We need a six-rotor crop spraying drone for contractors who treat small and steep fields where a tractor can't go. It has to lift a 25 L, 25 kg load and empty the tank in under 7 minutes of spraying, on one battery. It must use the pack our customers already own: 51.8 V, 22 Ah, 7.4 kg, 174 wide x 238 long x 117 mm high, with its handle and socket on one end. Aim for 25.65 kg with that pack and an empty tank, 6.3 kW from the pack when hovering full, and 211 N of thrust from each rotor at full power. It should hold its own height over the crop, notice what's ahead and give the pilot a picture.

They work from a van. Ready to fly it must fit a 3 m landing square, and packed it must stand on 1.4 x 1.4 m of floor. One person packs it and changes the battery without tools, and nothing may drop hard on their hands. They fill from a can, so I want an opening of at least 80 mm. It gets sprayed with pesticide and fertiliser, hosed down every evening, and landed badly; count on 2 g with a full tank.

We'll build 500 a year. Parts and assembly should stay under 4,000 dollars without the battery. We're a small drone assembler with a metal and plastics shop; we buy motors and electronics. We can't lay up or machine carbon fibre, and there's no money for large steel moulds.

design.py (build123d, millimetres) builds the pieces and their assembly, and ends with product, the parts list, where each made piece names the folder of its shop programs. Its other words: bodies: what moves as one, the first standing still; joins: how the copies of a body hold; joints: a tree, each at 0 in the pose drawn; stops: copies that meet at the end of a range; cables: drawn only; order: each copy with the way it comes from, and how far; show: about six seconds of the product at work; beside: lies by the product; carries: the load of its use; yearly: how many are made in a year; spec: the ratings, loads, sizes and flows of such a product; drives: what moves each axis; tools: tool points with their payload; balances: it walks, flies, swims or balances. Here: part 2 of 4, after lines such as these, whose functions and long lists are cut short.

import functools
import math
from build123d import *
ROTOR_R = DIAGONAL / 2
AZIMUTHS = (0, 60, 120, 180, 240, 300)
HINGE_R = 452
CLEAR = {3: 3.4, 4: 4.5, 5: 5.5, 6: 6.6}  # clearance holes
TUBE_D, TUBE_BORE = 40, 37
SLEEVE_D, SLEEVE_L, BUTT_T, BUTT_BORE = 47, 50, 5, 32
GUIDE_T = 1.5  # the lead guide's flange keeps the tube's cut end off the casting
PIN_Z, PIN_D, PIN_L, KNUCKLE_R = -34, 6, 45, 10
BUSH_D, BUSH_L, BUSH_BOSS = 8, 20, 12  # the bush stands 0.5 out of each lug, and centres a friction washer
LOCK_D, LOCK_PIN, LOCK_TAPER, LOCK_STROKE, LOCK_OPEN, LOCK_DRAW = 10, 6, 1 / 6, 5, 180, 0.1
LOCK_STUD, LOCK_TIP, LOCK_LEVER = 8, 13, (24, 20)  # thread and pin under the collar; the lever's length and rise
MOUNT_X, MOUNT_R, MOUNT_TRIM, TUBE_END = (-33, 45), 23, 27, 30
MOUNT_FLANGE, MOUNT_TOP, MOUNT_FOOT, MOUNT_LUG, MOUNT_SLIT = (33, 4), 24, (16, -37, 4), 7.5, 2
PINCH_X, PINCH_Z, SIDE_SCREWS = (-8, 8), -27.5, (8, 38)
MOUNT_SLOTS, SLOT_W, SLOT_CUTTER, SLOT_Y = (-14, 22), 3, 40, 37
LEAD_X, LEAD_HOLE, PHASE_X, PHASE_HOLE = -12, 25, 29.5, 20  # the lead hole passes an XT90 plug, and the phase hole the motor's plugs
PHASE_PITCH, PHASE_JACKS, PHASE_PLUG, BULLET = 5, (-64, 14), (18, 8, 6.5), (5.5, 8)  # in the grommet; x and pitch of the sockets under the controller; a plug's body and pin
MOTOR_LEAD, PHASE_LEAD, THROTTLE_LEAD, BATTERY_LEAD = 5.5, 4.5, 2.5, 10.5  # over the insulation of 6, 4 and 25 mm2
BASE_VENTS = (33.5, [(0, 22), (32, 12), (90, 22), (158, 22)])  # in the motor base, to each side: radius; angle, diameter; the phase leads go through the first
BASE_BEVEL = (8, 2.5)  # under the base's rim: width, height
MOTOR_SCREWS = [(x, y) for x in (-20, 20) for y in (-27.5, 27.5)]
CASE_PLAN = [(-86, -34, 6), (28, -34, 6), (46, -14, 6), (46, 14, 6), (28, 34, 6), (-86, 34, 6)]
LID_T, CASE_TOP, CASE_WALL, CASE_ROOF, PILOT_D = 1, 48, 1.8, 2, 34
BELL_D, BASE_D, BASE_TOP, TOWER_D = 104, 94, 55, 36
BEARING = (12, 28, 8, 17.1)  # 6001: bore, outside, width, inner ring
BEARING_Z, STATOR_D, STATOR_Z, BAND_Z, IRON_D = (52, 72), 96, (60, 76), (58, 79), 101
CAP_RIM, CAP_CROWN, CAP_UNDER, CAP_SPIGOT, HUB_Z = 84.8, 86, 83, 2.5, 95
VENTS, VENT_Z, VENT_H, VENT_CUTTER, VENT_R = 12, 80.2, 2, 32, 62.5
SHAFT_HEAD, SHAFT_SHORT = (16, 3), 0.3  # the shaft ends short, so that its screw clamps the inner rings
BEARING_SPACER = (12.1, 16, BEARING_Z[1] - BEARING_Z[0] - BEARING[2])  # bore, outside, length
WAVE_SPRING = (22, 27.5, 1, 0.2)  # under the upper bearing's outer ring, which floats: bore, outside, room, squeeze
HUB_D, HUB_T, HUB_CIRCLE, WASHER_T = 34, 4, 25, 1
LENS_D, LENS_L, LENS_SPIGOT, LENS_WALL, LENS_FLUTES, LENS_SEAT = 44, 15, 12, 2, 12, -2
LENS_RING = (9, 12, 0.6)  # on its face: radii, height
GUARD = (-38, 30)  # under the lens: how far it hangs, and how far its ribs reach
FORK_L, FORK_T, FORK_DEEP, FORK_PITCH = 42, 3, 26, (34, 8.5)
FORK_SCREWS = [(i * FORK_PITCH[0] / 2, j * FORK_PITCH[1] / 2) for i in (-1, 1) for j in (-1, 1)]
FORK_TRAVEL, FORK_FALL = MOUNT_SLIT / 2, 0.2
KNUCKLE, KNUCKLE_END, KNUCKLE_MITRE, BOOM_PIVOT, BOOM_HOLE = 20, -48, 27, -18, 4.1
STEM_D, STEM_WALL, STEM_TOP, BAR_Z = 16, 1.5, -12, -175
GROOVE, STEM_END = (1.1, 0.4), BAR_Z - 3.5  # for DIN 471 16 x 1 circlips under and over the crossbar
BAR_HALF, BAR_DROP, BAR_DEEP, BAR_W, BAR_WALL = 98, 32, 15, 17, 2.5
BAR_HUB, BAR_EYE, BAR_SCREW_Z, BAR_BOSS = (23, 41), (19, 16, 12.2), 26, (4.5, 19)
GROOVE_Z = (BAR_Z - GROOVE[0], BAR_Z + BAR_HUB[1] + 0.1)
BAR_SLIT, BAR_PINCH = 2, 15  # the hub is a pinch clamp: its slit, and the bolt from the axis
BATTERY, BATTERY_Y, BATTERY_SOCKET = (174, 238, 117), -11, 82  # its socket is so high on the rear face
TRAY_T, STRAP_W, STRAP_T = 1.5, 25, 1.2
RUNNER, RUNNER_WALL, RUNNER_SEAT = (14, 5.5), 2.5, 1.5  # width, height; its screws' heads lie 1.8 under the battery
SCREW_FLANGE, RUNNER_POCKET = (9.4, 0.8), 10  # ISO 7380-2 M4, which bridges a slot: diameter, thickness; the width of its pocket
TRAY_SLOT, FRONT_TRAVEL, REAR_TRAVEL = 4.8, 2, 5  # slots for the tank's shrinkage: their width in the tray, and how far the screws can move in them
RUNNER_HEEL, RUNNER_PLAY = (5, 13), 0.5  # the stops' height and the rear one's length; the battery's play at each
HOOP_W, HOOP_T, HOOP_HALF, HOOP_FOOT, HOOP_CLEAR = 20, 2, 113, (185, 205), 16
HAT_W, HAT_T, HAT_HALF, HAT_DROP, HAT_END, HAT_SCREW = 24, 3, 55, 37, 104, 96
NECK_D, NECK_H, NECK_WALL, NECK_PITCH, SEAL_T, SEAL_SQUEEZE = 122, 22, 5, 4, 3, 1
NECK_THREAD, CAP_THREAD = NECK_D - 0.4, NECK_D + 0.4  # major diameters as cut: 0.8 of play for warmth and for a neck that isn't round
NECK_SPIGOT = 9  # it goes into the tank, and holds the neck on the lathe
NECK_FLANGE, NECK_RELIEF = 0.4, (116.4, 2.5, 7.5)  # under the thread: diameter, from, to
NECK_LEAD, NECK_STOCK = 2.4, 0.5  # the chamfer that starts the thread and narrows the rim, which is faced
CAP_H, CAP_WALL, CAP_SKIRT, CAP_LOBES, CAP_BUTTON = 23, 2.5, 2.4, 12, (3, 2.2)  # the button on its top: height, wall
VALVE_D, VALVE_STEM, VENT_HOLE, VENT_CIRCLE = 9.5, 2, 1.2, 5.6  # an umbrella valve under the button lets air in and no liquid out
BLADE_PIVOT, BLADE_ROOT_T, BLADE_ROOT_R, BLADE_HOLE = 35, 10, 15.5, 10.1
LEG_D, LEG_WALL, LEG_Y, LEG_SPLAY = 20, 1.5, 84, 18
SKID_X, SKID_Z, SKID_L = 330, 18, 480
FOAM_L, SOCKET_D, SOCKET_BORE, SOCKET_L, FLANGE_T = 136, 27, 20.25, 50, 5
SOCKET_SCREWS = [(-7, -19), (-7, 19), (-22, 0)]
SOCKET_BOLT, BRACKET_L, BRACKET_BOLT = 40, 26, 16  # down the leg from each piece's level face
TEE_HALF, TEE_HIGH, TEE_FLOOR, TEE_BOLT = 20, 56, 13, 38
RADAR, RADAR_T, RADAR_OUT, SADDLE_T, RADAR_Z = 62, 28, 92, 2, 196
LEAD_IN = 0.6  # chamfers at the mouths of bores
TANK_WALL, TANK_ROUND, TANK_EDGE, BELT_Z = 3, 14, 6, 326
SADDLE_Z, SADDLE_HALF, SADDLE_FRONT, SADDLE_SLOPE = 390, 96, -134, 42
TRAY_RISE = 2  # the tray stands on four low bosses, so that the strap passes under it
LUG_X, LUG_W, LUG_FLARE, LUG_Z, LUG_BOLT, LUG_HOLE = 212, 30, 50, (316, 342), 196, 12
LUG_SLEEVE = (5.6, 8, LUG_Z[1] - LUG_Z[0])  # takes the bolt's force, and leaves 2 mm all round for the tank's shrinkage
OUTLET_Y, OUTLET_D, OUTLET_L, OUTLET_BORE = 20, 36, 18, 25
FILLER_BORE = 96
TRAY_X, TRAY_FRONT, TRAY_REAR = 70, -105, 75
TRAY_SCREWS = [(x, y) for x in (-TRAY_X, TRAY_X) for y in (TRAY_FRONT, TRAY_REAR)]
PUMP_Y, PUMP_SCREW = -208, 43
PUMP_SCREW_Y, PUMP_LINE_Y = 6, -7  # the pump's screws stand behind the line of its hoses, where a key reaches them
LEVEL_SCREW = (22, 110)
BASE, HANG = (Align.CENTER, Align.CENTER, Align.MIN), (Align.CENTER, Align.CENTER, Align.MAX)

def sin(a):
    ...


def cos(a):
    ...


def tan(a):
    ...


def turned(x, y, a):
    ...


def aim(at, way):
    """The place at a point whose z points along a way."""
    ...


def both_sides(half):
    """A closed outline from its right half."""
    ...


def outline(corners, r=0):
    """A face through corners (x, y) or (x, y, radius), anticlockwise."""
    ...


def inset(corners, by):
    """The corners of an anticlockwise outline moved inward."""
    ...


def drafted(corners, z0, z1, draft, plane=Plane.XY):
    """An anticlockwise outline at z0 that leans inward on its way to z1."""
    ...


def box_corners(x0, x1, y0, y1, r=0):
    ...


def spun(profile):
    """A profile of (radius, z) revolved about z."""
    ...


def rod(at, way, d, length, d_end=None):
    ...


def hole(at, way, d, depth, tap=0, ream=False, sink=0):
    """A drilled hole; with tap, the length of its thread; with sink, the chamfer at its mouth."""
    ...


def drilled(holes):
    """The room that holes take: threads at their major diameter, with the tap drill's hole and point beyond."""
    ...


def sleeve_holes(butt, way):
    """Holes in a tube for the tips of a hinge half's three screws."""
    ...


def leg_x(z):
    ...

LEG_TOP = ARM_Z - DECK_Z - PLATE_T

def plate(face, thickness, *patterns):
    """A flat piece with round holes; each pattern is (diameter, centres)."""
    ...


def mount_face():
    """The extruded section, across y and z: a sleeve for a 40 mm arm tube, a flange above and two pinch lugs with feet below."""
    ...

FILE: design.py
MOUNT_HOLES = [*(hole((x, y, MOUNT_TOP), (0, 0, -1), CLEAR[4], MOUNT_FLANGE[1] + 2) for x, y in MOTOR_SCREWS), hole((LEAD_X, 0, MOUNT_TOP), (0, 0, -1), LEAD_HOLE, 10),
               *(hole((x, -MOUNT_LUG, PINCH_Z), (0, 1, 0), CLEAR[4], MOUNT_LUG - 0.5) for x in PINCH_X), *(hole((x, MOUNT_SLIT / 2, PINCH_Z), (0, 1, 0), 4, 9, tap=9) for x in PINCH_X),
               *(hole((x, y, MOUNT_FOOT[1]), (0, 0, 1), 3, 9, tap=6.5) for x, y in FORK_SCREWS),
               *(hole((x, side * MOUNT_R, 0), (0, -side, 0), 3, 6, tap=6) for x in SIDE_SCREWS for side in (1, -1))]
TRIM_R = MOUNT_R + 1.5  # beyond the lugs' end the sleeve is milled round to this


def make_motor_mount():
    with BuildPart() as mount:
        extrude(Plane.YZ.offset(MOUNT_X[0]) * mount_face(), MOUNT_X[1] - MOUNT_X[0])
        with BuildSketch(Plane.YZ.offset(MOUNT_TRIM)):
            Rectangle(100, 100)
            Circle(TRIM_R, mode=Mode.SUBTRACT)
        extrude(amount=30, mode=Mode.SUBTRACT)
        add([rod((x - SLOT_W / 2, side * SLOT_Y, 0), (1, 0, 0), SLOT_CUTTER, SLOT_W) for x in MOUNT_SLOTS for side in (1, -1)], mode=Mode.SUBTRACT)
        Box(3 * MOUNT_X[1], MOUNT_SLIT, -MOUNT_FOOT[1], align=HANG, mode=Mode.SUBTRACT)
        add(drilled(MOUNT_HOLES), mode=Mode.SUBTRACT)
    return mount.part


CASE_Z = MOUNT_TOP + LID_T


def case_room():
    with BuildPart() as room:
        add(drafted(inset(CASE_PLAN, CASE_WALL), CASE_Z, CASE_TOP - CASE_ROOF, 2.2))
        fillet(room.edges().group_by(Axis.Z)[-1], 1.5)
        for x, y in MOTOR_SCREWS:
            add(drafted(box_corners(x - 5, x + 5, *sorted((y - math.copysign(5, y), y + math.copysign(12, y))), 4.5), CASE_TOP, CASE_Z, 2), mode=Mode.SUBTRACT)
            add(rod((x, y, CASE_Z), (0, 0, 1), 5.6, CASE_TOP - CASE_Z, 4.4))
        for x, d in ((0, PILOT_D + 0.1), (PHASE_X, PHASE_HOLE)):
            add(rod((x, 0, CASE_TOP - CASE_ROOF), (0, 0, 1), d + 0.4, CASE_ROOF, d))
    return room.part


def make_controller_case():
    with BuildPart() as case:
        add(drafted(CASE_PLAN, CASE_Z, CASE_TOP, 1.5))
        fillet(case.edges().group_by(Axis.Z)[-1], 1.5)
        add(drafted(box_corners(CASE_PLAN[0][0] + 2.5, CASE_PLAN[0][0] + 5.5, -26, 26, 1), CASE_TOP, CASE_TOP + 3, 4))  # the lip at its inner end
        add(case_room(), mode=Mode.SUBTRACT)
    return case.part


def make_case_lid():
    return plate(outline(CASE_PLAN), LID_T, (CLEAR[4], MOTOR_SCREWS), (LEAD_HOLE, [(LEAD_X, 0)]))


LENS_BORE = TUBE_D - 0.2 - 2 * LENS_WALL
LENS_HOLES = [hole((side * TUBE_D / 2, 0, SIDE_SCREWS[1] - MOUNT_X[1]), (-side, 0, 0), 3.2, 4) for side in (1, -1)]


def lens_room():
    with BuildPart() as room:
        add(spun([(0, -LENS_SPIGOT), (LENS_BORE / 2, -LENS_SPIGOT), (LENS_BORE / 2 - 0.5, LENS_L - LENS_WALL, 2), (0, LENS_L - LENS_WALL)]))
        for a in (30, 150, 270):  # three ribs seat the lamp
            add(drafted(box_corners(13, 22, -1.1, 1.1), LENS_L, LENS_SEAT, 1).rotate(Axis.Z, a), mode=Mode.SUBTRACT)
    return room.part


def lens_moulding():
    with BuildPart() as lens:
        add(spun([(0, -LENS_SPIGOT), (TUBE_D / 2 - 0.3, -LENS_SPIGOT), (TUBE_D / 2 - 0.1, 0), (LENS_D / 2, 0), (LENS_D / 2 - 1.5, LENS_L, 4), (0, LENS_L)]))
        inner, outer, high = LENS_RING
        add(spun([(inner, LENS_L), (outer, LENS_L), (outer - high, LENS_L + high), (inner + high, LENS_L + high)]))
        for k in range(LENS_FLUTES):
            add(drafted(box_corners(18.5, LENS_D / 2 + 1, -1.3, 1.3), 0, LENS_L - 4, 2).rotate(Axis.Z, (k + 0.5) * 360 / LENS_FLUTES))
        add(drafted(box_corners(-9, 9, GUARD[0], -20, 2), 0, 2.5, 2))  # the ribbed guard under it, which runs out to a beak
        beak = Plane.YZ * outline([(-19, 0), (GUARD[0] + 1, 0), (GUARD[0] + 2.5, GUARD[1]), (GUARD[0] + 5, GUARD[1]), (-19, 9)])
        add([drafted(box_corners(x - 1.5, x + 1.5, GUARD[0], -18), 0, GUARD[1], 1.2) & Solid.extrude(Pos(-10, 0, 0) * beak, (20, 0, 0)) for x in (-7, 0, 7)])
        add(lens_room(), mode=Mode.SUBTRACT)
    return lens.part


def make_lamp_lens():
    with BuildPart() as lens:
        add(lens_moulding())
        add(drilled(LENS_HOLES), mode=Mode.SUBTRACT)
    return lens.part


# ---------------------------------------------------------------- motor and hub
BASE_HOLES = [*(hole((x, y, CASE_TOP), (0, 0, 1), 4, 10, tap=10) for x, y in MOTOR_SCREWS),
              *(hole((*turned(BASE_VENTS[0], 0, side * a), CASE_TOP), (0, 0, 1), d, 7.5) for a, d in BASE_VENTS[1] for side in ((1, -1) if a else (1,)))]
TOWER_TOP, SHOULDER_D, WAIST_D, BASE_Z = BEARING_Z[1] + BEARING[2], 42, 24.5, CASE_TOP - CASE_ROOF + 0.3
SEAT_D, SPRING_Z = BEARING[1] + 0.02, BEARING_Z[1] - WAVE_SPRING[2]  # H7: the lower ring is bonded in and takes the thrust, the upper one slides


def make_motor_base():
    seat, lower = SEAT_D / 2, BEARING_Z[0] + BEARING[2]  # seats for two 6001 bearings
    with BuildPart() as base:
        add(spun([(seat + 0.5, BASE_Z), (PILOT_D / 2 - 0.4, BASE_Z), (PILOT_D / 2, BASE_Z + 0.4), (PILOT_D / 2, CASE_TOP), (BASE_D / 2 - BASE_BEVEL[0], CASE_TOP), (BASE_D / 2, CASE_TOP + BASE_BEVEL[1]),
                  (BASE_D / 2, BASE_TOP - 0.5), (BASE_D / 2 - 0.5, BASE_TOP), (SHOULDER_D / 2, BASE_TOP), (SHOULDER_D / 2, STATOR_Z[0]), (TOWER_D / 2 - 0.02, STATOR_Z[0]),
                  (TOWER_D / 2 - 0.02, TOWER_TOP - 0.5), (TOWER_D / 2 - 0.52, TOWER_TOP), (seat + 0.5, TOWER_TOP), (seat, TOWER_TOP - 0.5), (seat, SPRING_Z),
                  (WAIST_D / 2, SPRING_Z), (WAIST_D / 2, lower), (seat, lower), (seat, BASE_Z + 0.5)]))
        add(drilled(BASE_HOLES), mode=Mode.SUBTRACT)
    return base.part


SHAFT_RUN, SHAFT_PRESS, SHAFT_Z = BEARING[0] + 0.005, BEARING[0] + 0.04, BEARING_Z[0] + SHAFT_SHORT  # k5 in the bearings
SHAFT_HOLES = [hole((0, 0, SHAFT_Z), (0, 0, 1), 5, 14, tap=11)]


def make_motor_shaft():
    head, high = SHAFT_HEAD[0] / 2, HUB_Z + SHAFT_HEAD[1]
    with BuildPart() as shaft:
        add(spun([(0, SHAFT_Z), (SHAFT_RUN / 2 - 0.5, SHAFT_Z), (SHAFT_RUN / 2, SHAFT_Z + 0.5), (SHAFT_RUN / 2, TOWER_TOP + 1), (SHAFT_PRESS / 2, TOWER_TOP + 1.5),
                  (SHAFT_PRESS / 2, HUB_Z), (head, HUB_Z), (head, high - 0.5), (head - 0.5, high), (0, high)]))
        add(drilled(SHAFT_HOLES), mode=Mode.SUBTRACT)
    return shaft.part


def sleeve(bore, outside, length):
    with BuildPart() as part:
        Cylinder(outside / 2, length, align=BASE)
        Hole(bore / 2)
    return part.part


def make_bearing_spacer():
    return sleeve(*BEARING_SPACER)


HUB_SCREWS = [turned(HUB_CIRCLE / 2, 0, a) for a in (45, 135, 225, 315)]  # the propeller face: four M3 on a 25 mm circle
CAP_HOLES = [hole((x, y, HUB_Z), (0, 0, -1), 3, 12.3, tap=10.9) for x, y in HUB_SCREWS]
CAP_Z, CAP_BOSS = BAND_Z[1] - CAP_SPIGOT, (16.6, 32)  # the boss bears on the inner ring only


def make_motor_cap():
    rim, spigot, bore = BELL_D / 2, IRON_D / 2 - 0.02, BEARING[0] / 2
    boss, pad = (d / 2 for d in CAP_BOSS)
    with BuildPart() as cap:
        add(spun([(bore, TOWER_TOP), (boss, TOWER_TOP), (boss, TOWER_TOP + 1), (pad, TOWER_TOP + 1), (pad, CAP_UNDER), (STATOR_D / 2, CAP_UNDER), (STATOR_D / 2, CAP_Z), (spigot - 0.4, CAP_Z),
                  (spigot, CAP_Z + 0.4), (spigot, BAND_Z[1]), (rim, BAND_Z[1]), (rim, CAP_RIM - 1.5), (rim - 1.5, CAP_RIM), (HUB_D / 2 + 5, CAP_CROWN), (HUB_D / 2, CAP_CROWN + 3),
                  (HUB_D / 2, HUB_Z), (bore + 0.5, HUB_Z), (bore, HUB_Z - 0.5)]))
        with Locations((0, 0, VENT_Z)), PolarLocations(VENT_R, VENTS):
            Cylinder(VENT_CUTTER / 2, VENT_H, align=BASE, mode=Mode.SUBTRACT)
        add(drilled(CAP_HOLES), mode=Mode.SUBTRACT)
    return cap.part


HUB_GAP = BLADE_ROOT_T + 2 * WASHER_T
# The screw is drawn solid on the sleeve's ends, and a disc spring round the sleeve sets the washers' friction
PIVOT_D, BLADE_SPRING = 10, (10.2, 20, 0.75)  # the spring as squeezed: bore, outside, height
PIVOT_SLEEVE = (5.2, PIVOT_D - 0.02, HUB_GAP + 2 * HUB_T + BLADE_SPRING[2])
WIDE_WASHER = (5.3, 15, 1)
HUB_PLATE_HOLES = [*(hole((x, y, HUB_T), (0, 0, -1), CLEAR[3], HUB_T + 2) for x, y in HUB_SCREWS),
                   *(hole((x, 0, HUB_T), (0, 0, -1), PIVOT_D, HUB_T + 4, ream=True, sink=0.3) for x in (-BLADE_PIVOT, BLADE_PIVOT))]
SPACER_HOLES = [hole((x, y, HUB_GAP), (0, 0, -1), CLEAR[3], HUB_GAP + 2) for x, y in HUB_SCREWS]


def hub_face():
    half = [(9, -HUB_D / 2 - 0.5, 12), (21, -9.5, 8), (BLADE_PIVOT + 11, -11, 10), (BLADE_PIVOT + 11, 11, 10), (21, 9.5, 8), (9, HUB_D / 2 + 0.5, 12)]
    return outline(both_sides(half)) - Face(Wire.make_circle(SHAFT_HEAD[0] / 2 + 0.1))


def make_hub_plate():
    with BuildPart() as hub:
        extrude(hub_face(), HUB_T, dir=(0, 0, 1))
        add(drilled(HUB_PLATE_HOLES), mode=Mode.SUBTRACT)
    return hub.part


def make_pivot_sleeve():
    return sleeve(*PIVOT_SLEEVE)


def make_hub_spacer():
    with BuildPart() as spacer:
        Cylinder(HUB_D / 2, HUB_GAP, align=BASE)
        Hole(SHAFT_HEAD[0] / 2)
        add(drilled(SPACER_HOLES), mode=Mode.SUBTRACT)
    return spacer.part


# ---------------------------------------------------------------- spray booms
FORK_HALF = KNUCKLE / 2 + 0.05 + FORK_T


def fork_face():
    inner, toe = FORK_HALF - FORK_T, MOUNT_FOOT[0]
    return outline(both_sides([(inner, -FORK_T, 0.5), (inner, -FORK_DEEP, 0.5), (FORK_HALF, -FORK_DEEP, 0.5), (FORK_HALF, -FORK_T, 1), (toe, -FORK_T, 0.5), (toe, -FORK_FALL, 0.5), (FORK_PITCH[1] / 2, 0, 0)]))


def pivot_hole(half):
    return [hole((0, -half, BOOM_PIVOT), (0, 1, 0), BOOM_HOLE, 2 * half + 2)]


FORK_HOLES = pivot_hole(FORK_HALF)


def fork_slots():
    with BuildSketch() as slots:
        with GridLocations(FORK_PITCH[0], FORK_PITCH[1] - FORK_TRAVEL, 2, 2):
            SlotCenterToCenter(FORK_TRAVEL, CLEAR[3], rotation=90)
    return slots.sketch


def make_boom_fork():
    with BuildPart() as fork:
        extrude(Plane.YZ * fork_face(), FORK_L / 2, both=True)
        extrude(fork_slots(), FORK_T, dir=(0, 0, -1), mode=Mode.SUBTRACT)
        add(drilled(FORK_HOLES), mode=Mode.SUBTRACT)
    return fork.part


KNUCKLE_TOP = -FORK_T - KNUCKLE / 2 * tan(KNUCKLE_MITRE)  # its high edge stops on the fork when the boom hangs straight


def knuckle_face():
    return outline(box_corners(-KNUCKLE / 2, KNUCKLE / 2, -KNUCKLE / 2, KNUCKLE / 2, 4)) - Face(Wire.make_circle((STEM_D + 0.15) / 2))


def make_boom_knuckle():
    with BuildPart() as knuckle:
        extrude(Plane.XY.offset(KNUCKLE_END) * knuckle_face(), -KNUCKLE_END, dir=(0, 0, 1))
        split(bisect_by=Plane(origin=(0, 0, KNUCKLE_TOP), z_dir=(-sin(KNUCKLE_MITRE), 0, cos(KNUCKLE_MITRE))), keep=Keep.BOTTOM)
        add(drilled(pivot_hole(KNUCKLE / 2)), mode=Mode.SUBTRACT)
    return knuckle.part


def make_boom_stem():
    r, (wide, deep) = STEM_D / 2, GROOVE
    with BuildPart() as stem:
        grooves = [corner for z in GROOVE_Z for corner in ((r, z), (r - deep, z), (r - deep, z + wide), (r, z + wide))]
        add(spun([(r - STEM_WALL, STEM_END), (r, STEM_END), *grooves, (r, STEM_TOP), (r - STEM_WALL, STEM_TOP)]))
        add(drilled(pivot_hole(r)), mode=Mode.SUBTRACT)
    return stem.part


BAR_SOLE = [(BAR_HUB[0] / 2 + 2, 0), (BAR_HALF - BAR_EYE[0] / 2 - 2, -BAR_DROP), (BAR_HALF + 60, -BAR_DROP)]  # its underside, where the mould parts
BAR_EAR = BAR_BOSS[0] - BAR_SCREW_Z * tan(0.5)  # half the width over the ears, at the bolt
BAR_HOLES = [hole((0, 0, BAR_HUB[1]), (0, 0, -1), STEM_D + 0.25, BAR_HUB[1] + 5, sink=LEAD_IN), hole((BAR_EAR, -BAR_PINCH, BAR_SCREW_Z), (-1, 0, 0), CLEAR[3], 2 * BAR_EAR + 2)]


def under_bar(rise=0):
    """All that lies under the crossbar's sole, or under the same arch so much higher."""
    return extrude(Plane.XZ * outline(both_sides([*((x, z + rise) for x, z in BAR_SOLE), (BAR_SOLE[-1][0], -120)])), 60, both=True, mode=Mode.PRIVATE)


def crossbar_room():
    with BuildPart() as room:
        for side in (1, -1):
            x0, x1 = sorted((side * (BAR_HUB[0] / 2 + 0.3), side * (BAR_HALF - BAR_EYE[0] / 2 + 0.5)))
            add(drafted(box_corners(x0, x1, BAR_WALL - BAR_W / 2, BAR_W / 2 - BAR_WALL, 2), -BAR_DROP - 1, BAR_DEEP + 5, 1) & under_bar(BAR_DEEP - BAR_WALL - 0.3))
            add(rod((side * BAR_HALF, 0, -BAR_DROP), (0, 0, 1), BAR_EYE[2] + 0.4, BAR_EYE[1], BAR_EYE[2]))
        add(rod((0, 0, 0), (0, 0, 1), STEM_D - 0.1, BAR_HUB[1], STEM_D - 0.8))
        add(drafted(box_corners(-BAR_SLIT / 2 - 0.4, BAR_SLIT / 2 + 0.4, -BAR_BOSS[1] - 2, -5), 0, BAR_HUB[1], 0.55))
    return room.part


def crossbar_moulding():
    with BuildPart() as bar:
        add(drafted(box_corners(-BAR_HALF, BAR_HALF, -BAR_W / 2, BAR_W / 2), -BAR_DROP, BAR_DEEP + 5, 1) & under_bar(BAR_DEEP))
        add(under_bar(), mode=Mode.SUBTRACT)
        add(rod((0, 0, 0), (0, 0, 1), BAR_HUB[0], BAR_HUB[1], BAR_HUB[0] - 1.4))
        add(drafted(box_corners(-BAR_BOSS[0], BAR_BOSS[0], -BAR_BOSS[1], 0, 1.5), 0, BAR_SCREW_Z + 4.5, 0.5))
        add([rod((x, 0, -BAR_DROP), (0, 0, 1), BAR_EYE[0], BAR_EYE[1], BAR_EYE[0] - 0.6) for x in (-BAR_HALF, BAR_HALF)])
        add(crossbar_room(), mode=Mode.SUBTRACT)
    return bar.part


def make_boom_crossbar():
    with BuildPart() as bar:
        add(crossbar_moulding())
        add(drilled(BAR_HOLES), mode=Mode.SUBTRACT)
    return bar.part


# ---------------------------------------------------------------- landing gear; each piece's z runs up its leg
LEVEL = Plane(origin=(0, 0, 0), x_dir=(cos(LEG_SPLAY), 0, -sin(LEG_SPLAY)), z_dir=(sin(LEG_SPLAY), 0, cos(LEG_SPLAY)))
BRACKET_REACH = leg_x(LUG_Z[0]) - LUG_BOLT


def up_leg(z):
    """How far up the leg from the skid's axis a height lies."""
    return (z - SKID_Z) / cos(LEG_SPLAY)


def cross_hole(z, d, way=(0, 1, 0)):
    return hole(Vector(0, 0, z) - Vector(way) * d / 2, way, CLEAR[4], d + 2)


def leg_casting(corners, length, rib):
    """A sleeve under a level flange, with a rib between them, as cast."""
    flange = [(x * cos(LEG_SPLAY), y, r) for x, y, r in corners]
    with BuildPart() as casting:
        add(drafted(inset(flange, -0.3), 16, -16, 1.5))
        split(bisect_by=LEVEL.offset(-FLANGE_T), keep=Keep.TOP)
        add(rod((0, 0, 8), (0, 0, -1), SOCKET_D + 0.6, length + 8, SOCKET_D + 0.6 - 2 * (length + 8) * tan(1)))
        if rib:
            with BuildPart(mode=Mode.PRIVATE) as web:
                add(drafted(box_corners(-rib, 0, -2.5, 2.5), 16, -length, 1.5))
                split(bisect_by=Plane(origin=(-SOCKET_D / 2, 0, 6 - length), z_dir=(-cos(35), 0, -sin(35))), keep=Keep.BOTTOM)
            add(web.part)
        split(bisect_by=LEVEL, keep=Keep.BOTTOM)
        add(rod((0, 0, 8), (0, 0, -1), SOCKET_BORE - 0.4, length + 8, SOCKET_BORE - 0.4 - 2 * (length + 8) * tan(1)), mode=Mode.SUBTRACT)
    return casting.part


def socket_casting():
    return leg_casting([(-32, -4, 6), (-10, -27, 6), (0, -25, 5), (15, -6, 8), (15, 6, 8), (0, 25, 5), (-10, 27, 6), (-32, 4, 6)], SOCKET_L, 0)


def bracket_casting():
    return leg_casting([(-BRACKET_REACH - 7, -8, 6), (-2, -14.5, 0), (-2, 14.5, 0), (-BRACKET_REACH - 7, 8, 6)], BRACKET_L, BRACKET_REACH - 11)


SOCKET_HOLES = [hole((0, 0, -SOCKET_L), (0, 0, 1), SOCKET_BORE, SOCKET_L + 10, sink=LEAD_IN), cross_hole(-SOCKET_BOLT, SOCKET_D),
                *(hole(LEVEL.from_local_coords((x, y, 0)), -LEVEL.z_dir, CLEAR[4], FLANGE_T + 2) for x, y in SOCKET_SCREWS)]
BRACKET_HOLES = [hole((0, 0, -BRACKET_L), (0, 0, 1), SOCKET_BORE, BRACKET_L + 10, sink=LEAD_IN), cross_hole(-BRACKET_BOLT, SOCKET_D),
                 hole(LEVEL.from_local_coords((-BRACKET_REACH, 0, 0)), -LEVEL.z_dir, CLEAR[5], FLANGE_T + 2)]


def make_leg_socket():
    with BuildPart() as socket:
        add(socket_casting())
        add(drilled(SOCKET_HOLES), mode=Mode.SUBTRACT)
    return socket.part


def make_tank_bracket():
    with BuildPart() as bracket:
        add(bracket_casting())
        add(drilled(BRACKET_HOLES), mode=Mode.SUBTRACT)
    return bracket.part

LEG_HOLES = [cross_hole(TEE_BOLT, LEG_D, (1, 0, 0)), cross_hole(up_leg(LUG_Z[0]) - BRACKET_BOLT, LEG_D), cross_hole(up_leg(LEG_TOP) - SOCKET_BOLT, LEG_D),
             cross_hole(up_leg(RADAR_Z), LEG_D, (1, 0, 0))]


def make_leg():
    with BuildPart() as leg:
        with BuildSketch(Plane.XY.offset(TEE_FLOOR)):
            Circle(LEG_D / 2)
            Circle(LEG_D / 2 - LEG_WALL, mode=Mode.SUBTRACT)
        extrude(amount=up_leg(LEG_TOP))
        split(bisect_by=Plane(origin=(0, 0, up_leg(LEG_TOP)), z_dir=LEVEL.z_dir), keep=Keep.BOTTOM)
        add(drilled(LEG_HOLES), mode=Mode.SUBTRACT)
    return leg.part


SKID_HOLES = [hole((-LEG_D / 2, y, 0), (1, 0, 0), CLEAR[4], LEG_D + 2) for y in (-LEG_Y, LEG_Y)]


def make_skid():
    with BuildPart() as skid:
        with BuildSketch(Plane.XZ):
            Circle(LEG_D / 2)
            Circle(LEG_D / 2 - LEG_WALL, mode=Mode.SUBTRACT)
        extrude(amount=SKID_L / 2, both=True)
        add(drilled(SKID_HOLES), mode=Mode.SUBTRACT)
    return skid.part


TEE_HOLES = [cross_hole(TEE_BOLT, SOCKET_D - 1, (1, 0, 0)), cross_hole(0, SOCKET_D, (1, 0, 0))]


def tee_cores():
    """The tapered cores for the leg and for the skid from each side."""
    d = LEG_D + 0.1
    mouth = lambda r, z: [(r, z - LEAD_IN), (r + LEAD_IN, z), (0, z)]
    skid = [spun([(0, 0), (d / 2, 0), *mouth(d / 2 + 0.2, TEE_HALF)]).moved(Rot(90 * side, 0, 0)) for side in (-1, 1)]
    leg = spun([(0, 0), (d / 2 - 2, 0), (d / 2 - 1.7, TEE_FLOOR), (d / 2, TEE_FLOOR), *mouth(d / 2 + 0.4, TEE_HIGH)])
    return [leg.cut(*skid), *skid]


def tee_moulding():
    with BuildPart() as tee:
        Cylinder(SOCKET_D / 2, 2 * TEE_HALF, rotation=(90, 0, 0))
        Cylinder(SOCKET_D / 2 - 0.5, TEE_HIGH, align=BASE)
        add(tee_cores(), mode=Mode.SUBTRACT)
    return tee.part


def make_skid_tee():
    with BuildPart() as tee:
        add(tee_moulding())
        add(drilled(TEE_HOLES), mode=Mode.SUBTRACT)
    return tee.part


FOAM_BORE = LEG_D - 0.6


def make_skid_sleeve():
    return plate(Face(Wire.make_circle(SKID_Z)), FOAM_L, (FOAM_BORE, [(0, 0)]))


# The stalk's z counts from the leg's axis. Its foot is coped to the leg, so that it can't turn, and a jam nut on its stud sets the radar's aim
STALK_FOOT, STALK_SHOULDER, STALK_THREAD, JAM_NUT = 7.5, RADAR_OUT - RADAR / 2 - 6, 15, 3
STALK = [(14, STALK_FOOT), (14, 24), (22, 24), (22, 26), (10, 26), (10, STALK_SHOULDER), (4.6, STALK_SHOULDER), (4.6, STALK_SHOULDER + 2), (6, STALK_SHOULDER + 2),
         (6, STALK_SHOULDER + STALK_THREAD - 0.8), (4.4, STALK_SHOULDER + STALK_THREAD)]  # diameter, z
STALK_HOLES = [hole((0, 0, STALK_FOOT), (0, 0, 1), 4, 16.5, tap=14)]


def make_radar_stalk():
    with BuildPart() as stalk:
        add(spun([(0, STALK_FOOT), *((d / 2, z) for d, z in STALK), (0, STALK[-1][1])]))
        add(drilled(STALK_HOLES), mode=Mode.SUBTRACT)
        Cylinder(LEG_D / 2, 30, rotation=(0, 90, 0), mode=Mode.SUBTRACT)
    return stalk.part


# ---------------------------------------------------------------- on the tank
TRAY_Z = SADDLE_Z + TRAY_RISE
BATTERY_Z = TRAY_Z + TRAY_T + RUNNER[1]
HOOP_Z = BATTERY_Z + BATTERY[2] + HOOP_CLEAR  # with its strap open, the battery is drawn out rearward by its handle, over the runners' heels, with 11 to spare under the hoops
# The middle lines of the two bent strips, from the centre outward: x, z
HOOP_LINE = [(0, HOOP_Z + HOOP_T / 2), (HOOP_HALF, HOOP_Z + HOOP_T / 2), (HOOP_FOOT[0], LUG_Z[1] + HOOP_T / 2), (HOOP_FOOT[1], LUG_Z[1] + HOOP_T / 2)]
HAT_LINE = [(0, -HAT_T / 2), (HAT_HALF, -HAT_T / 2), (HAT_HALF, -HAT_DROP - HAT_T / 2), (HAT_END, -HAT_DROP - HAT_T / 2)]
HOOP_HOLES = [hole((x, 0, LUG_Z[1]), (0, 0, 1), CLEAR[5], HOOP_T + 2) for x in (-LUG_BOLT, LUG_BOLT)]
HAT_HOLES = [*(hole((x, PUMP_SCREW_Y, 0), (0, 0, -1), CLEAR[4], HAT_T + 2) for x in (-PUMP_SCREW, PUMP_SCREW)),
             *(hole((x, PUMP_LINE_Y, -HAT_DROP), (0, 0, -1), CLEAR[3], HAT_T + 2) for x in (-HAT_SCREW, HAT_SCREW))]


def bent_strip(line, thickness, width, holes):
    """A strip bent to a hat, with an inside radius of one thickness."""
    middle = [(*p, 0 if abs(p[0]) == line[-1][0] else 1.5 * thickness) for p in [*reversed(line[1:]), *((-x, z) for x, z in line[1:])]]
    closed = [*middle, (middle[-1][0], middle[-1][1] - 50, 0), (middle[0][0], middle[0][1] - 50, 0)]
    sides = [[(end[0] if k in (0, 5) else x, z, r) for k, ((x, z, r), end) in enumerate(zip(inset(closed, by)[:6], middle))] for by in (-thickness / 2, thickness / 2)]
    with BuildPart() as strip:
        extrude(Plane.XZ * outline(sides[0] + sides[1][::-1]), width / 2, both=True)
        add(drilled(holes), mode=Mode.SUBTRACT)
    return strip.part


def make_battery_hoop():
    return bent_strip(HOOP_LINE, HOOP_T, HOOP_W, HOOP_HOLES)


def make_pump_bracket():
    return bent_strip(HAT_LINE, HAT_T, HAT_W, HAT_HOLES)


BAY = [BATTERY_Y + end * (BATTERY[1] / 2 + RUNNER_PLAY) for end in (-1, 1)]  # the stops before and behind the battery


def make_battery_tray():
    with BuildSketch() as tray:
        add(outline(box_corners(-BATTERY[0] / 2, BATTERY[0] / 2, BAY[0] + RUNNER_WALL, BAY[1] + RUNNER_HEEL[1], 8)))
        for side in (1, -1):
            with Locations(*((side * 34, y) for y in range(-78, 60, 14))):
                SlotOverall(56, 7, rotation=side * 20, mode=Mode.SUBTRACT)
        with Locations((0, -110), (0, 94)):
            SlotOverall(110, 20, mode=Mode.SUBTRACT)
        for x, y in TRAY_SCREWS:  # each slot points to the middle of the front pair, which stays in its place however the tank shrinks
            with Locations((x, y)):
                SlotCenterToCenter(FRONT_TRAVEL if y == TRAY_FRONT else REAR_TRAVEL, TRAY_SLOT, rotation=math.degrees(math.atan2(y - TRAY_FRONT, x)), mode=Mode.SUBTRACT)
    return plate(tray.sketch, TRAY_T)


def make_lug_sleeve():
    return sleeve(*LUG_SLEEVE)


RUNNER_SCREWS = [(TRAY_FRONT, 0), (TRAY_REAR, REAR_TRAVEL)]  # y, travel: the round front hole takes the battery's push, and the rear one is a slot


def make_battery_runner():
    # The battery slides on two of these, and its strap holds it down between their stops; the rear one is a ramp from behind
    (wide, high), (heel, long), (front, back), wall = RUNNER, RUNNER_HEEL, BAY, RUNNER_WALL
    top, lean = high + heel, heel * tan(2)
    with BuildPart() as runner:
        add(drafted(box_corners(-wide / 2, wide / 2, front - wall, back + long, 1), 0, top, 1))
        with BuildSketch(Plane.YZ):
            add(outline([(front - wall - 1, 0, 0), (back + long + 1, 0, 0), (back + long + 1, high - 2, 0), (back + 3, top, 2), (back + lean, top, 1), (back, high, 0),
                         (front, high, 0), (front - lean, top, 1), (front - wall - 1, top, 0)]))
        extrude(amount=wide, both=True, mode=Mode.INTERSECT)
        ends = [front + 1, *(y + side * ((RUNNER_POCKET + travel) / 2 + wall) for y, travel in RUNNER_SCREWS for side in (-1, 1)), back + long - wall]
        for y0, y1 in zip(ends[::2], ends[1::2]):  # hollow from below, between the screws and under the ramp
            add(drafted(box_corners(wall - wide / 2, wide / 2 - wall, y0, y1, 1.5), 0, high - wall, 2), mode=Mode.SUBTRACT)
        under = Plane.YZ * outline([(back + wall, 0, 0), (back + long - wall - 1, 0, 0), (back + long - wall - 1, high - wall, 0), (back + wall + lean, top - wall, 0.8)])
        add(extrude(under, wide, both=True, mode=Mode.PRIVATE) & drafted(box_corners(wall - wide / 2, wide / 2 - wall, back, back + long, 1.5), 0, top, 2), mode=Mode.SUBTRACT)
        for y, travel in RUNNER_SCREWS:
            for width, z0, z1 in ((CLEAR[4], 0, RUNNER_SEAT), (RUNNER_POCKET, RUNNER_SEAT, high)):
                with BuildSketch(Plane.XY.offset(z0)), Locations((0, y)):
                    if travel:
                        SlotCenterToCenter(travel, width, rotation=90)
                    else:
                        Circle(width / 2)
                extrude(amount=z1 - z0, taper=-1.5, mode=Mode.SUBTRACT)
    return runner.part


def neck_profile(outside):
    """The neck's section, round its outside from the weld flange up to the rim."""
    r, spigot = NECK_D / 2 - NECK_WALL, FILLER_BORE / 2 - 0.15
    return [(spigot - 3, -NECK_SPIGOT), (spigot - 0.15, -NECK_SPIGOT), (spigot, 0), *outside, (r, outside[-1][1]), (r - 0.4, 3, 1.5), (spigot - 2.8, 3, 1)]


def make_filler_neck():
    # Spin-welded to the tank's pad
    r, flange, (relief, low, high) = NECK_THREAD / 2, NECK_D / 2 + NECK_FLANGE, NECK_RELIEF
    with BuildPart() as neck:
        add(spun(neck_profile([(flange, 0), (flange, low), (relief / 2, low), (relief / 2, high), (r, high), (r, NECK_H - NECK_LEAD), (r - NECK_LEAD, NECK_H)])))
    return neck.part


SEAL_D, SEAL_SEAT = (NECK_D - 14, NECK_D - 4.4), 1.5
CAP_ROOF = NECK_H + SEAL_T - SEAL_SQUEEZE
CAP_LIP = CAP_ROOF + CAP_WALL - CAP_H
CAP_GUIDE = (CAP_THREAD + 0.4, NECK_RELIEF[2])  # a plain mouth sets the cap square on the neck before its thread starts: diameter, up to
VALVE_SEAT = CAP_ROOF + CAP_WALL + CAP_BUTTON[0] - CAP_BUTTON[1]


def cap_room(mouth=CAP_THREAD, floor=CAP_THREAD):
    seat, (guide, start) = SEAL_D[1] / 2 - 0.1, CAP_GUIDE
    with BuildPart() as room:
        add(spun([(0, CAP_LIP), (guide / 2 + 0.1, CAP_LIP), (guide / 2, start), (mouth / 2, start), (floor / 2, CAP_ROOF - SEAL_SEAT), (seat, CAP_ROOF - SEAL_SEAT), (seat, CAP_ROOF),
                  (SEAL_D[0] / 2 + 1, CAP_ROOF), (SEAL_D[0] / 2 + 0.7, CAP_ROOF + 0.5), (6, CAP_ROOF + 0.5), (5.3, VALVE_SEAT), (0, VALVE_SEAT)]))
        with Locations((0, 0, VALVE_SEAT)):
            Cylinder(VALVE_STEM / 2, CAP_BUTTON[1], align=BASE)
            with PolarLocations(VENT_CIRCLE / 2, 3):
                Cylinder(VENT_HOLE / 2, CAP_BUTTON[1], align=BASE)
    return room.part


def cap_body():
    r, top = NECK_D / 2 + CAP_SKIRT, CAP_ROOF + CAP_WALL
    with BuildPart() as cap:
        add(spun([(0, CAP_LIP), (r + 0.3, CAP_LIP), (r, top, 2.2), (8.5, top), (7.5, top + CAP_BUTTON[0], 1), (0, top + CAP_BUTTON[0])]))
        for k in range(CAP_LOBES):  # grips
            add(drafted([(r - 1.6, -9, 0), (r + 2.1, -5, 3), (r + 2.1, 5, 3), (r - 1.6, 9, 0)], CAP_LIP, top - 2.5, 1.5).rotate(Axis.Z, k * 360 / CAP_LOBES))
        for side in (1, -1):  # raised lines on its top
            for a, b in (((22, 54), (15, 8)), ((15, 8), (20, -6)), ((20, -6), (10, -18)), ((10, -18), (0, -18))):
                way = Vector(side * (b[0] - a[0]), b[1] - a[1])
                add(drafted(box_corners(-0.5, way.length + 0.5, -1, 1), top - 0.5, top + 1, 10, Plane(origin=(side * a[0], a[1], 0), x_dir=way, z_dir=(0, 0, 1))))
    return cap.part


def make_filler_cap():
    with BuildPart() as cap:
        add(cap_body())
        add(cap_room(), mode=Mode.SUBTRACT)
    return cap.part


def make_cap_seal():
    # Soft foam on a narrow rim: 65 N and 3.5 N m squeeze it by a third
    return plate(Face(Wire.make_circle(SEAL_D[1] / 2)), SEAL_T, (SEAL_D[0], [(0, 0)]))


# ---------------------------------------------------------------- bought: fasteners
def turned_part(profile, *cuts):
    with BuildPart() as part:
        add(spun(profile))
        if cuts:
            add(list(cuts), mode=Mode.SUBTRACT)
    return part.part


def hex_bar(across, z0, z1):
    return Solid.extrude(Plane.XY.offset(z0) * outline([turned(across / 2 / cos(30), 0, a) for a in AZIMUTHS]), (0, 0, z1 - z0))


def shank(d, length):
    return [(0, -length), (0.38 * d, -length), (d / 2, 0.12 * d - length), (d / 2, 0)]


def cap_screw(d, length):
    head, key = {3: (5.5, 2.5), 4: (7, 3), 5: (8.5, 4)}[d]
    return turned_part([*shank(d, length), (head / 2, 0), (head / 2, 0.9 * d), (0.45 * head, d), (0, d)], hex_bar(key, 0.45 * d, d))


def button_screw(d, length):
    head, key = {3: (5.7, 2), 4: (7.6, 2.5), 5: (9.5, 3)}[d]
    return turned_part([*shank(d, length), (head / 2, 0), (head / 2, 0.08 * d), (0.45 * head, 0.22 * d), (0.2 * head, 0.55 * d), (0, 0.55 * d)], hex_bar(key, 0.22 * d, d))


def make_flange_screw():
    d, thick = SCREW_FLANGE
    with BuildPart() as screw:
        add(button_screw(4, 10))
        add(ring(4, d, thick))
    return screw.part


def make_tapping_screw():
    return turned_part([(0, -9.5), (0.3, -9.5), (1.45, -7.2), (1.45, 0), (2.75, 0), (2.75, 1.4), (1.8, 2.4), (0, 2.4)])


def lock_nut(d):
    across, flats, high = {3: (5.5, 2.4, 4), 4: (7, 3.2, 5), 5: (8, 4.7, 6.2)}[d]
    with BuildPart() as nut:
        add(hex_bar(across, 0, flats))
        Cylinder(0.46 * across, high, align=BASE)
        Hole(d / 2)
    return nut.part


def ring(bore, outside, thickness, z=0):
    return turned_part(box_corners(bore / 2, outside / 2, z, z + thickness))


def standoff(length, stud=0):
    with BuildPart() as post:
        add(hex_bar(5.5, 0, length))
        add(rod((0, 0, length), (0, 0, -1), 3, min(8, length - 1.5)), mode=Mode.SUBTRACT)
        add(rod((0, 0, 0), (0, 0, -1), 3, stud) if stud else rod((0, 0, 0), (0, 0, 1), 3, min(8, length)), mode=Mode.ADD if stud else Mode.SUBTRACT)
    return post.part


PIN_THREAD = 9.5


def make_hinge_pin():
    return turned_part([(0, -PIN_L - PIN_THREAD), (2.5, -PIN_L - PIN_THREAD), (2.5, -PIN_L), (PIN_D / 2 - 0.015, -PIN_L), (PIN_D / 2 - 0.015, 0), (5, 0), (5, 4.5), (0, 4.5)], hex_bar(3, 2, 5))


def make_hinge_bush():
    bore, r, half = PIN_D / 2 + 0.015, BUSH_D / 2, BUSH_L / 2
    return turned_part([(bore, -half), (r - 0.2, -half), (r, 0.2 - half), (r, half - 0.2), (r - 0.2, half), (bore, half)])


LOCK_BARREL, LOCK_HUB = (9.5, 5.5), (13, 3.2, 9.2)  # diameter and top; diameter, from, to
LOCK_STEM = (4, -3.5, 4.5)  # the pin is captive on a stem, round which its spring lies: diameter, the pin's shoulder, the barrel's


def make_lock_body():
    with BuildPart() as body:
        add(hex_bar(12, 0, 2))
        add([rod((0, 0, 0), (0, 0, -1), LOCK_D, LOCK_STUD), rod((0, 0, 0), (0, 0, 1), *LOCK_BARREL)])
        add(rod((0, 0, LOCK_STEM[2]), (0, 0, -1), LOCK_PIN + 0.03, LOCK_TIP), mode=Mode.SUBTRACT)
        Hole(LOCK_STEM[0] / 2 + 0.03)
    return body.part


def make_lock_lever():
    (hub, low, top), (long, rise), (stem, shoulder, _), r = LOCK_HUB, LOCK_LEVER, LOCK_STEM, LOCK_PIN / 2
    tip, roof, skirt = r - (LOCK_TIP - 0.5 - LOCK_STUD) * LOCK_TAPER / 2, LOCK_BARREL[1] + low - 2, LOCK_BARREL[0] / 2 + 0.1
    way, root = Vector(-cos(rise), 0, sin(rise)), Vector(-skirt - 0.8, 0, top - 2.5)
    with BuildPart() as lever:
        add(spun([(0, -LOCK_TIP), (tip - 0.5, -LOCK_TIP), (tip, 0.5 - LOCK_TIP), (r, -LOCK_STUD), (r, shoulder), (stem / 2, shoulder), (stem / 2, roof),
                  (skirt, roof), (skirt, low), (hub / 2, low), (hub / 2, top, 1.5), (0, top)]))
        add(spun([(0, 0), (2.2, 0), (2.2, long / 2), (3.6, 0.7 * long), (3.6, long, 2.5), (0, long)]).moved(aim(root, way)))
    return lever.part


def make_jam_nut():
    with BuildPart() as nut:
        add(hex_bar(10, 0, JAM_NUT))
        Hole(3)
    return nut.part


def spring_pin(d, long):
    r = d / 2
    return turned_part([(0.6 * r, 0), (r - 0.3, 0), (r, 0.7), (r, long - 0.7), (r - 0.3, long), (0.6 * r, long)], Solid.make_box(r, 0.4, long, Plane((0, -0.2, 0))))


EXTERNAL_CIRCLIP_T = 1  # ring thickness
EXTERNAL_CIRCLIP_LUG = 3.7  # height of the lugs, across the ring
EXTERNAL_CIRCLIP_B = 2.2  # ring's width opposite the gap
EXTERNAL_CIRCLIP_HOLE = 1.7  # plier holes
EXTERNAL_CIRCLIP_WIDE = 3.4  # width of a lug, along the ring
EXTERNAL_CIRCLIP_GROOVE = 15.2  # groove diameter
EXTERNAL_CIRCLIP_GAP = 3.3  # gap between the lugs, fitted


def make_external_circlip_ring():
    inner = EXTERNAL_CIRCLIP_GROOVE / 2  # it sits on the groove's floor
    across = EXTERNAL_CIRCLIP_GAP / 2 + EXTERNAL_CIRCLIP_WIDE / 2  # from the middle to a plier hole
    with BuildPart() as ring:
        with BuildSketch() as flat:
            with Locations((0, 0.2 * EXTERNAL_CIRCLIP_B)):
                Circle(inner + 0.8 * EXTERNAL_CIRCLIP_B)  # off centre: the ring thins towards its lugs
            with Locations((-across, -0.6 * inner), (across, -0.6 * inner)):
                Rectangle(EXTERNAL_CIRCLIP_WIDE, inner + EXTERNAL_CIRCLIP_LUG, align=(Align.CENTER, Align.MAX))
            Circle(inner + EXTERNAL_CIRCLIP_LUG, mode=Mode.INTERSECT)
            Circle(inner, mode=Mode.SUBTRACT)
            Rectangle(EXTERNAL_CIRCLIP_GAP, inner + 2 * EXTERNAL_CIRCLIP_LUG, align=(Align.CENTER, Align.MAX), mode=Mode.SUBTRACT)
            fillet(flat.vertices(), 0.15 * EXTERNAL_CIRCLIP_B)
            down = math.sqrt((inner + EXTERNAL_CIRCLIP_LUG - EXTERNAL_CIRCLIP_HOLE) ** 2 - across**2)
            with Locations((-across, -down), (across, -down)):
                Circle(EXTERNAL_CIRCLIP_HOLE / 2, mode=Mode.SUBTRACT)  # for the pliers
        extrude(amount=EXTERNAL_CIRCLIP_T)
    return ring.part


def cable_tie(big, small, apart):
    """Drawn round a tube of radius big at the origin and a smaller one on its -y side."""
    def loop(by):
        lean = math.degrees(math.asin((big - small) / apart))
        top, low = ([Vector(*turned(r + by, 0, a)) + (0, y) for a in angles] for r, y, angles in ((big, 0, (-lean, 90, 180 + lean)), (small, -apart, (180 + lean, 270, -lean))))
        return Face(Wire([Edge.make_three_point_arc(*top), Edge.make_line(top[2], low[0]), Edge.make_three_point_arc(*low), Edge.make_line(low[2], top[0])]))
    with BuildPart() as tie:
        extrude(loop(1.2) - loop(0), 2.4, both=True)
        with Locations((0, -apart - small - 3, 0)):
            Box(7, 5, 7)
    return tie.part


# ---------------------------------------------------------------- bought: arms and propulsion
OUTER_TUBE_HOLES = [*sleeve_holes(HINGE_R, 1), hole((ROTOR_R + LEAD_X, 0, TUBE_D / 2), (0, 0, -1), LEAD_HOLE, 8),
                    *(hole((ROTOR_R + SIDE_SCREWS[0], side * TUBE_D / 2, 0), (0, -side, 0), 3.2, 5) for side in (1, -1))]


def make_outer_tube():
    with BuildPart() as tube:
        with BuildSketch(Plane.YZ.offset(HINGE_R + BUTT_T + GUIDE_T)):
            Circle(TUBE_D / 2)
            Circle(TUBE_BORE / 2, mode=Mode.SUBTRACT)
        extrude(amount=ROTOR_R + TUBE_END - HINGE_R - BUTT_T - GUIDE_T)
        add(drilled(OUTER_TUBE_HOLES), mode=Mode.SUBTRACT)
    return tube.part


def make_stator():
    z0, z1 = STATOR_Z
    with BuildPart() as stator:
        add(spun([(TOWER_D / 2, z0), (26, z0), (26, z0 - 3.5, 2), (45, z0 - 3.5, 2), (45, z0), (STATOR_D / 2, z0), (STATOR_D / 2, z1), (45, z1), (45, z1 + 3.5, 2), (26, z1 + 3.5, 2), (26, z1), (TOWER_D / 2, z1)]))
        with Locations((0, 0, (z0 + z1) / 2)), PolarLocations(44, 36, 5):
            Box(24, 1.4, 30, mode=Mode.SUBTRACT)
    return stator.part


def make_magnet_ring():
    with BuildPart() as band:
        add(spun(box_corners(IRON_D / 2, BELL_D / 2, *BAND_Z)))
        with Locations((0, 0, STATOR_Z[0])), PolarLocations(IRON_D / 2 - 0.75, 40):
            Box(2.5, 6.4, STATOR_Z[1] - STATOR_Z[0], align=BASE)
    return band.part


def block(x, y, z, r=2):
    with BuildPart() as part:
        with BuildSketch():
            RectangleRounded(x, y, r)
        extrude(amount=z)
    return part.part


ESC, ESC_X = (96, 40, 14), -33
ESC_Z = CASE_TOP - CASE_ROOF - ESC[2]


def make_speed_controller():
    with BuildPart() as controller:
        add(block(*ESC))
        with Locations((PHASE_JACKS[0] - ESC_X, 0, 0)), GridLocations(1, PHASE_JACKS[1], 1, 3):  # sockets for the motor's plugs
            Cylinder(BULLET[0] / 2, BULLET[1] + 0.5, align=BASE, mode=Mode.SUBTRACT)
    return controller.part


def make_phase_plug():
    """Its pin points up, and its lead leaves along x."""
    long, wide, high = PHASE_PLUG
    with BuildPart() as angled:
        add(block(long, wide, high).moved(Pos((long - wide) / 2, 0, -high)))
        add(spun([(0, 0), (BULLET[0] / 2 + 0.01, 0), (BULLET[0] / 2 + 0.01, BULLET[1], 1), (0, BULLET[1])]))
    return angled.part


def make_phase_grommet():
    """From the underside of the case's roof."""
    r = PHASE_HOLE / 2
    return turned_part([(0, -1), (r + 1.5, -1), (r + 1.5, 0), (r + 0.3, 0), (r + 0.1, CASE_ROOF - 0.2), (0, CASE_ROOF - 0.2)], *punched([(0, k * PHASE_PITCH, PHASE_LEAD) for k in (-1, 0, 1)]))


def make_wave_spring():
    bore, outside, room, squeeze = WAVE_SPRING
    step, t = outside / 4, 0.3
    wave = [(k * step + dx, room - t if k % 2 else -squeeze) for k in range(-2, 3) for dx in (-1, 1)]
    with BuildPart() as spring:
        extrude(Plane.XZ * outline([*wave, *((x, z + t) for x, z in reversed(wave))]), outside, both=True)
        add(ring(bore, outside, room + 2, -1), mode=Mode.INTERSECT)
    return spring.part


def make_arm_lamp():
    return turned_part([(0, -2), (17, -2), (17, 0), (7, 0), (7, 3, 2.5), (0, 3)])


# ---------------------------------------------------------------- bought: spray system
TEE_D, TEE_ARM, TEE_EYE = 14, 19, (0, -11)
MAIN_HOSE, HOSE_GRIP = 10, 13  # the pump's hose, and how deep it goes into a push-in port
NOZZLE_L, VALVE_Z, NOZZLE_TIP = 46, -27, 70


def make_nozzle_body():
    top = BAR_EYE[1] - 0.5
    with BuildPart() as body:
        add(spun([(0, -NOZZLE_L - 10), (7, -NOZZLE_L - 10), (7, -NOZZLE_L), (9.5, -NOZZLE_L), (9.5, -NOZZLE_L + 3), (7.5, -NOZZLE_L + 4), (7.5, -14), (9.5, -13), (9.5, -10), (7.5, -9), (7.5, -5), (9.5, -4), (9.5, 0), (6, 0), (6, top), (0, top)]))
        valve = aim((0, 0, VALVE_Z), (1, 0, 0))  # the anti-drip valve under its ribbed cap
        add(spun([(0, 0), (7, 0), (10.5, 9), (10.5, 14), (13, 14), (13, 26), (10, 30), (6, 30), (6, 36, 2), (0, 36)]).moved(valve))
        add([Solid.make_box(2, 2, 11, Plane((12.3, -1, 14.5))).rotate(Axis.Z, a).moved(valve) for a in range(0, 360, 45)])
        add([rod((0, 0, top), (0, 0, -1), 8, 10), rod((0, 0, top), (0, 0, -1), 4, 80)], mode=Mode.SUBTRACT)
    return body.part


def make_nozzle_cap():
    with BuildPart() as cap:
        add(spun([(7, -NOZZLE_L), (12, -NOZZLE_L), (12, -NOZZLE_L - 13), (9, -NOZZLE_L - 18), (6, -NOZZLE_L - 18), (6, -NOZZLE_TIP, 2), (0.5, -NOZZLE_TIP), (0.5, 2 - NOZZLE_TIP), (2, 4 - NOZZLE_TIP), (2, -NOZZLE_L - 10), (7, -NOZZLE_L - 10)]))
        for side in (1, -1):  # wings for the quarter turn
            extrude(Plane.YZ * outline([(side * 8, -NOZZLE_L - 3), (side * 16, -NOZZLE_L - 5), (side * 16, -NOZZLE_TIP + 2, 2), (side * 8, -NOZZLE_TIP + 4)]), 1.5, both=True)
    return cap.part


def make_nozzle_inlet():
    return turned_part([(2, -8), (4, -8), (4, 0), (8, 0), (8, 3), (5, 3), (5, 4), (7, 4), (7, 6), (3, 6), (3, 1), (2, 1)])


def port_outside(at, way, reach):
    """The barrel of a push-in port, with its release collar."""
    r = 0.49 * TEE_D
    return spun([(0, 0), (r, 0), (r, reach - 3), (6, reach - 3), (6, reach - 2), (6.5, reach - 2), (6.5, reach), (0, reach)]).moved(aim(at, way))


def port_inside(at, way, reach, bore=7):
    """The socket for a 10 mm push-in hose, and the passage behind it."""
    return spun([(0, 0), (bore / 2, 0), (bore / 2, reach - HOSE_GRIP), (MAIN_HOSE / 2, reach - HOSE_GRIP), (MAIN_HOSE / 2, reach), (0, reach)]).moved(aim(at, way))


def hose_tee(run, branch):
    """Push-in tee for hoses of these diameters: its run lies along x, its branch along y."""
    leg = [(0, 0), (TEE_D / 2, 0), (TEE_D / 2, TEE_ARM - 3), (6, TEE_ARM - 3), (6, TEE_ARM - 2), (6.5, TEE_ARM - 2), (6.5, TEE_ARM), (0, TEE_ARM)]
    ways = ((1, 0, 0), (-1, 0, 0), (0, 1, 0))
    with BuildPart() as tee:
        add([spun([(r * (0.98 if way[1] else 1), z) for r, z in leg]).moved(aim((0, 0, 0), way)) for way in ways])
        with Locations((0, TEE_EYE[1] + 1.5, 0)):
            Box(8, 11, TEE_D + 0.2)
        add([rod(Vector(way) * (TEE_ARM - HOSE_GRIP), way, branch if way[1] else run, TEE_ARM) for way in ways], mode=Mode.SUBTRACT)
        add([rod((0, 0, 0), way, 5 - way[1] / 2, TEE_ARM) for way in ways] + [rod((*TEE_EYE, -8), (0, 0, 1), CLEAR[3], 16)], mode=Mode.SUBTRACT)
    return tee.part


PUMP_PORT = (PUMP_LINE_Y, -44, 38)  # y and z of the ports under the pump's feet, and their reach
PUMP_BASE, PUMP_BELL = -60, 24


def make_pump():
    y, z, reach = PUMP_PORT
    with BuildPart() as pump:
        with BuildSketch(), Locations((0, PUMP_SCREW_Y / 2)):
            RectangleRounded(2 * PUMP_SCREW + 14, 18, 4)
        extrude(amount=-3)
        with BuildSketch():
            RectangleRounded(54, 50, 6)
        extrude(amount=-36)
        add(spun([(0, -36), (24, -36), (24, -38), (27, -38), (27, -52), (23, -55), (23, PUMP_BASE), (0, PUMP_BASE)]))
        add([rod((x, -25, -14), (0, -1, 0), 8, 2.5) for x in (-10, 10)] + [rod((*turned(24, 0, a), z), (*turned(1, 0, a), 0), 5, 4.5) for a in (-108, -72)])  # screw heads
        add([port_outside((0, y, z), (side, 0, 0), reach) for side in (1, -1)])
        add([*(rod((x, PUMP_SCREW_Y, 0), (0, 0, -1), CLEAR[4], 3) for x in (-PUMP_SCREW, PUMP_SCREW)), *(port_inside((0, y, z), (side, 0, 0), reach) for side in (1, -1)),
             rod((0, 0, PUMP_BASE), (0, 0, 1), 6.05, 11)], mode=Mode.SUBTRACT)
    return pump.part


def make_pump_rotor():
    return turned_part([(0, PUMP_BASE + 10.5), (3, PUMP_BASE + 10.5), (3, PUMP_BASE - 0.5), (23, PUMP_BASE - 0.5), (23, PUMP_BASE - PUMP_BELL, 4), (0, PUMP_BASE - PUMP_BELL)])


METER_X, METER_ARM = -16, 22


def make_flow_meter():
    middle, ways = (METER_X, 0, -TEE_D / 2), ((-1, 0, 0), (0, 1, 0))
    with BuildPart() as meter:
        with Locations((METER_X, 0, 0)):
            Cylinder(10.5, 21, align=HANG)
        with Locations((-2, 0, 0)):
            Box(12, 8, TEE_D + 0.2, align=HANG)
        add([port_outside(Vector(middle) + Vector(way) * 7, way, METER_ARM - 7) for way in ways])
        add([*(port_inside(middle, way, METER_ARM, 7 - way[1]) for way in ways), rod((0, 0, 0), (0, 0, -1), CLEAR[3], 16)], mode=Mode.SUBTRACT)
    return meter.part


STRAINER_PORT = (38, -32)


def make_tank_outlet():
    spigot = OUTLET_BORE / 2 - 0.1
    return turned_part([(10, TANK_WALL), (spigot, TANK_WALL), (spigot, 0), (24, 0), (24, -2), (OUTLET_D / 2, -2), (OUTLET_D / 2, -OUTLET_L), (10, -OUTLET_L)])


def make_strainer():
    with BuildPart() as strainer:
        add(spun([(OUTLET_D / 2, -3), (23, -3), (23, -22), (21, -24), (21, -50, 8), (0, -50), (0, -47), (18, -47, 5), (14, -OUTLET_L), (OUTLET_D / 2, -OUTLET_L)]))
        add(port_outside((18, 0, STRAINER_PORT[1]), (1, 0, 0), STRAINER_PORT[0] - 18))
        add(port_inside((0, 0, STRAINER_PORT[1]), (1, 0, 0), STRAINER_PORT[0]), mode=Mode.SUBTRACT)
    return strainer.part


def make_level_sensor():
    with BuildPart() as sensor:
        with Locations((-LEVEL_SCREW[0], 0, 0)):
            Cylinder(14, 14, align=HANG)
        Box(20, 12, 3, align=HANG)
        Hole(CLEAR[4] / 2)
    return sensor.part
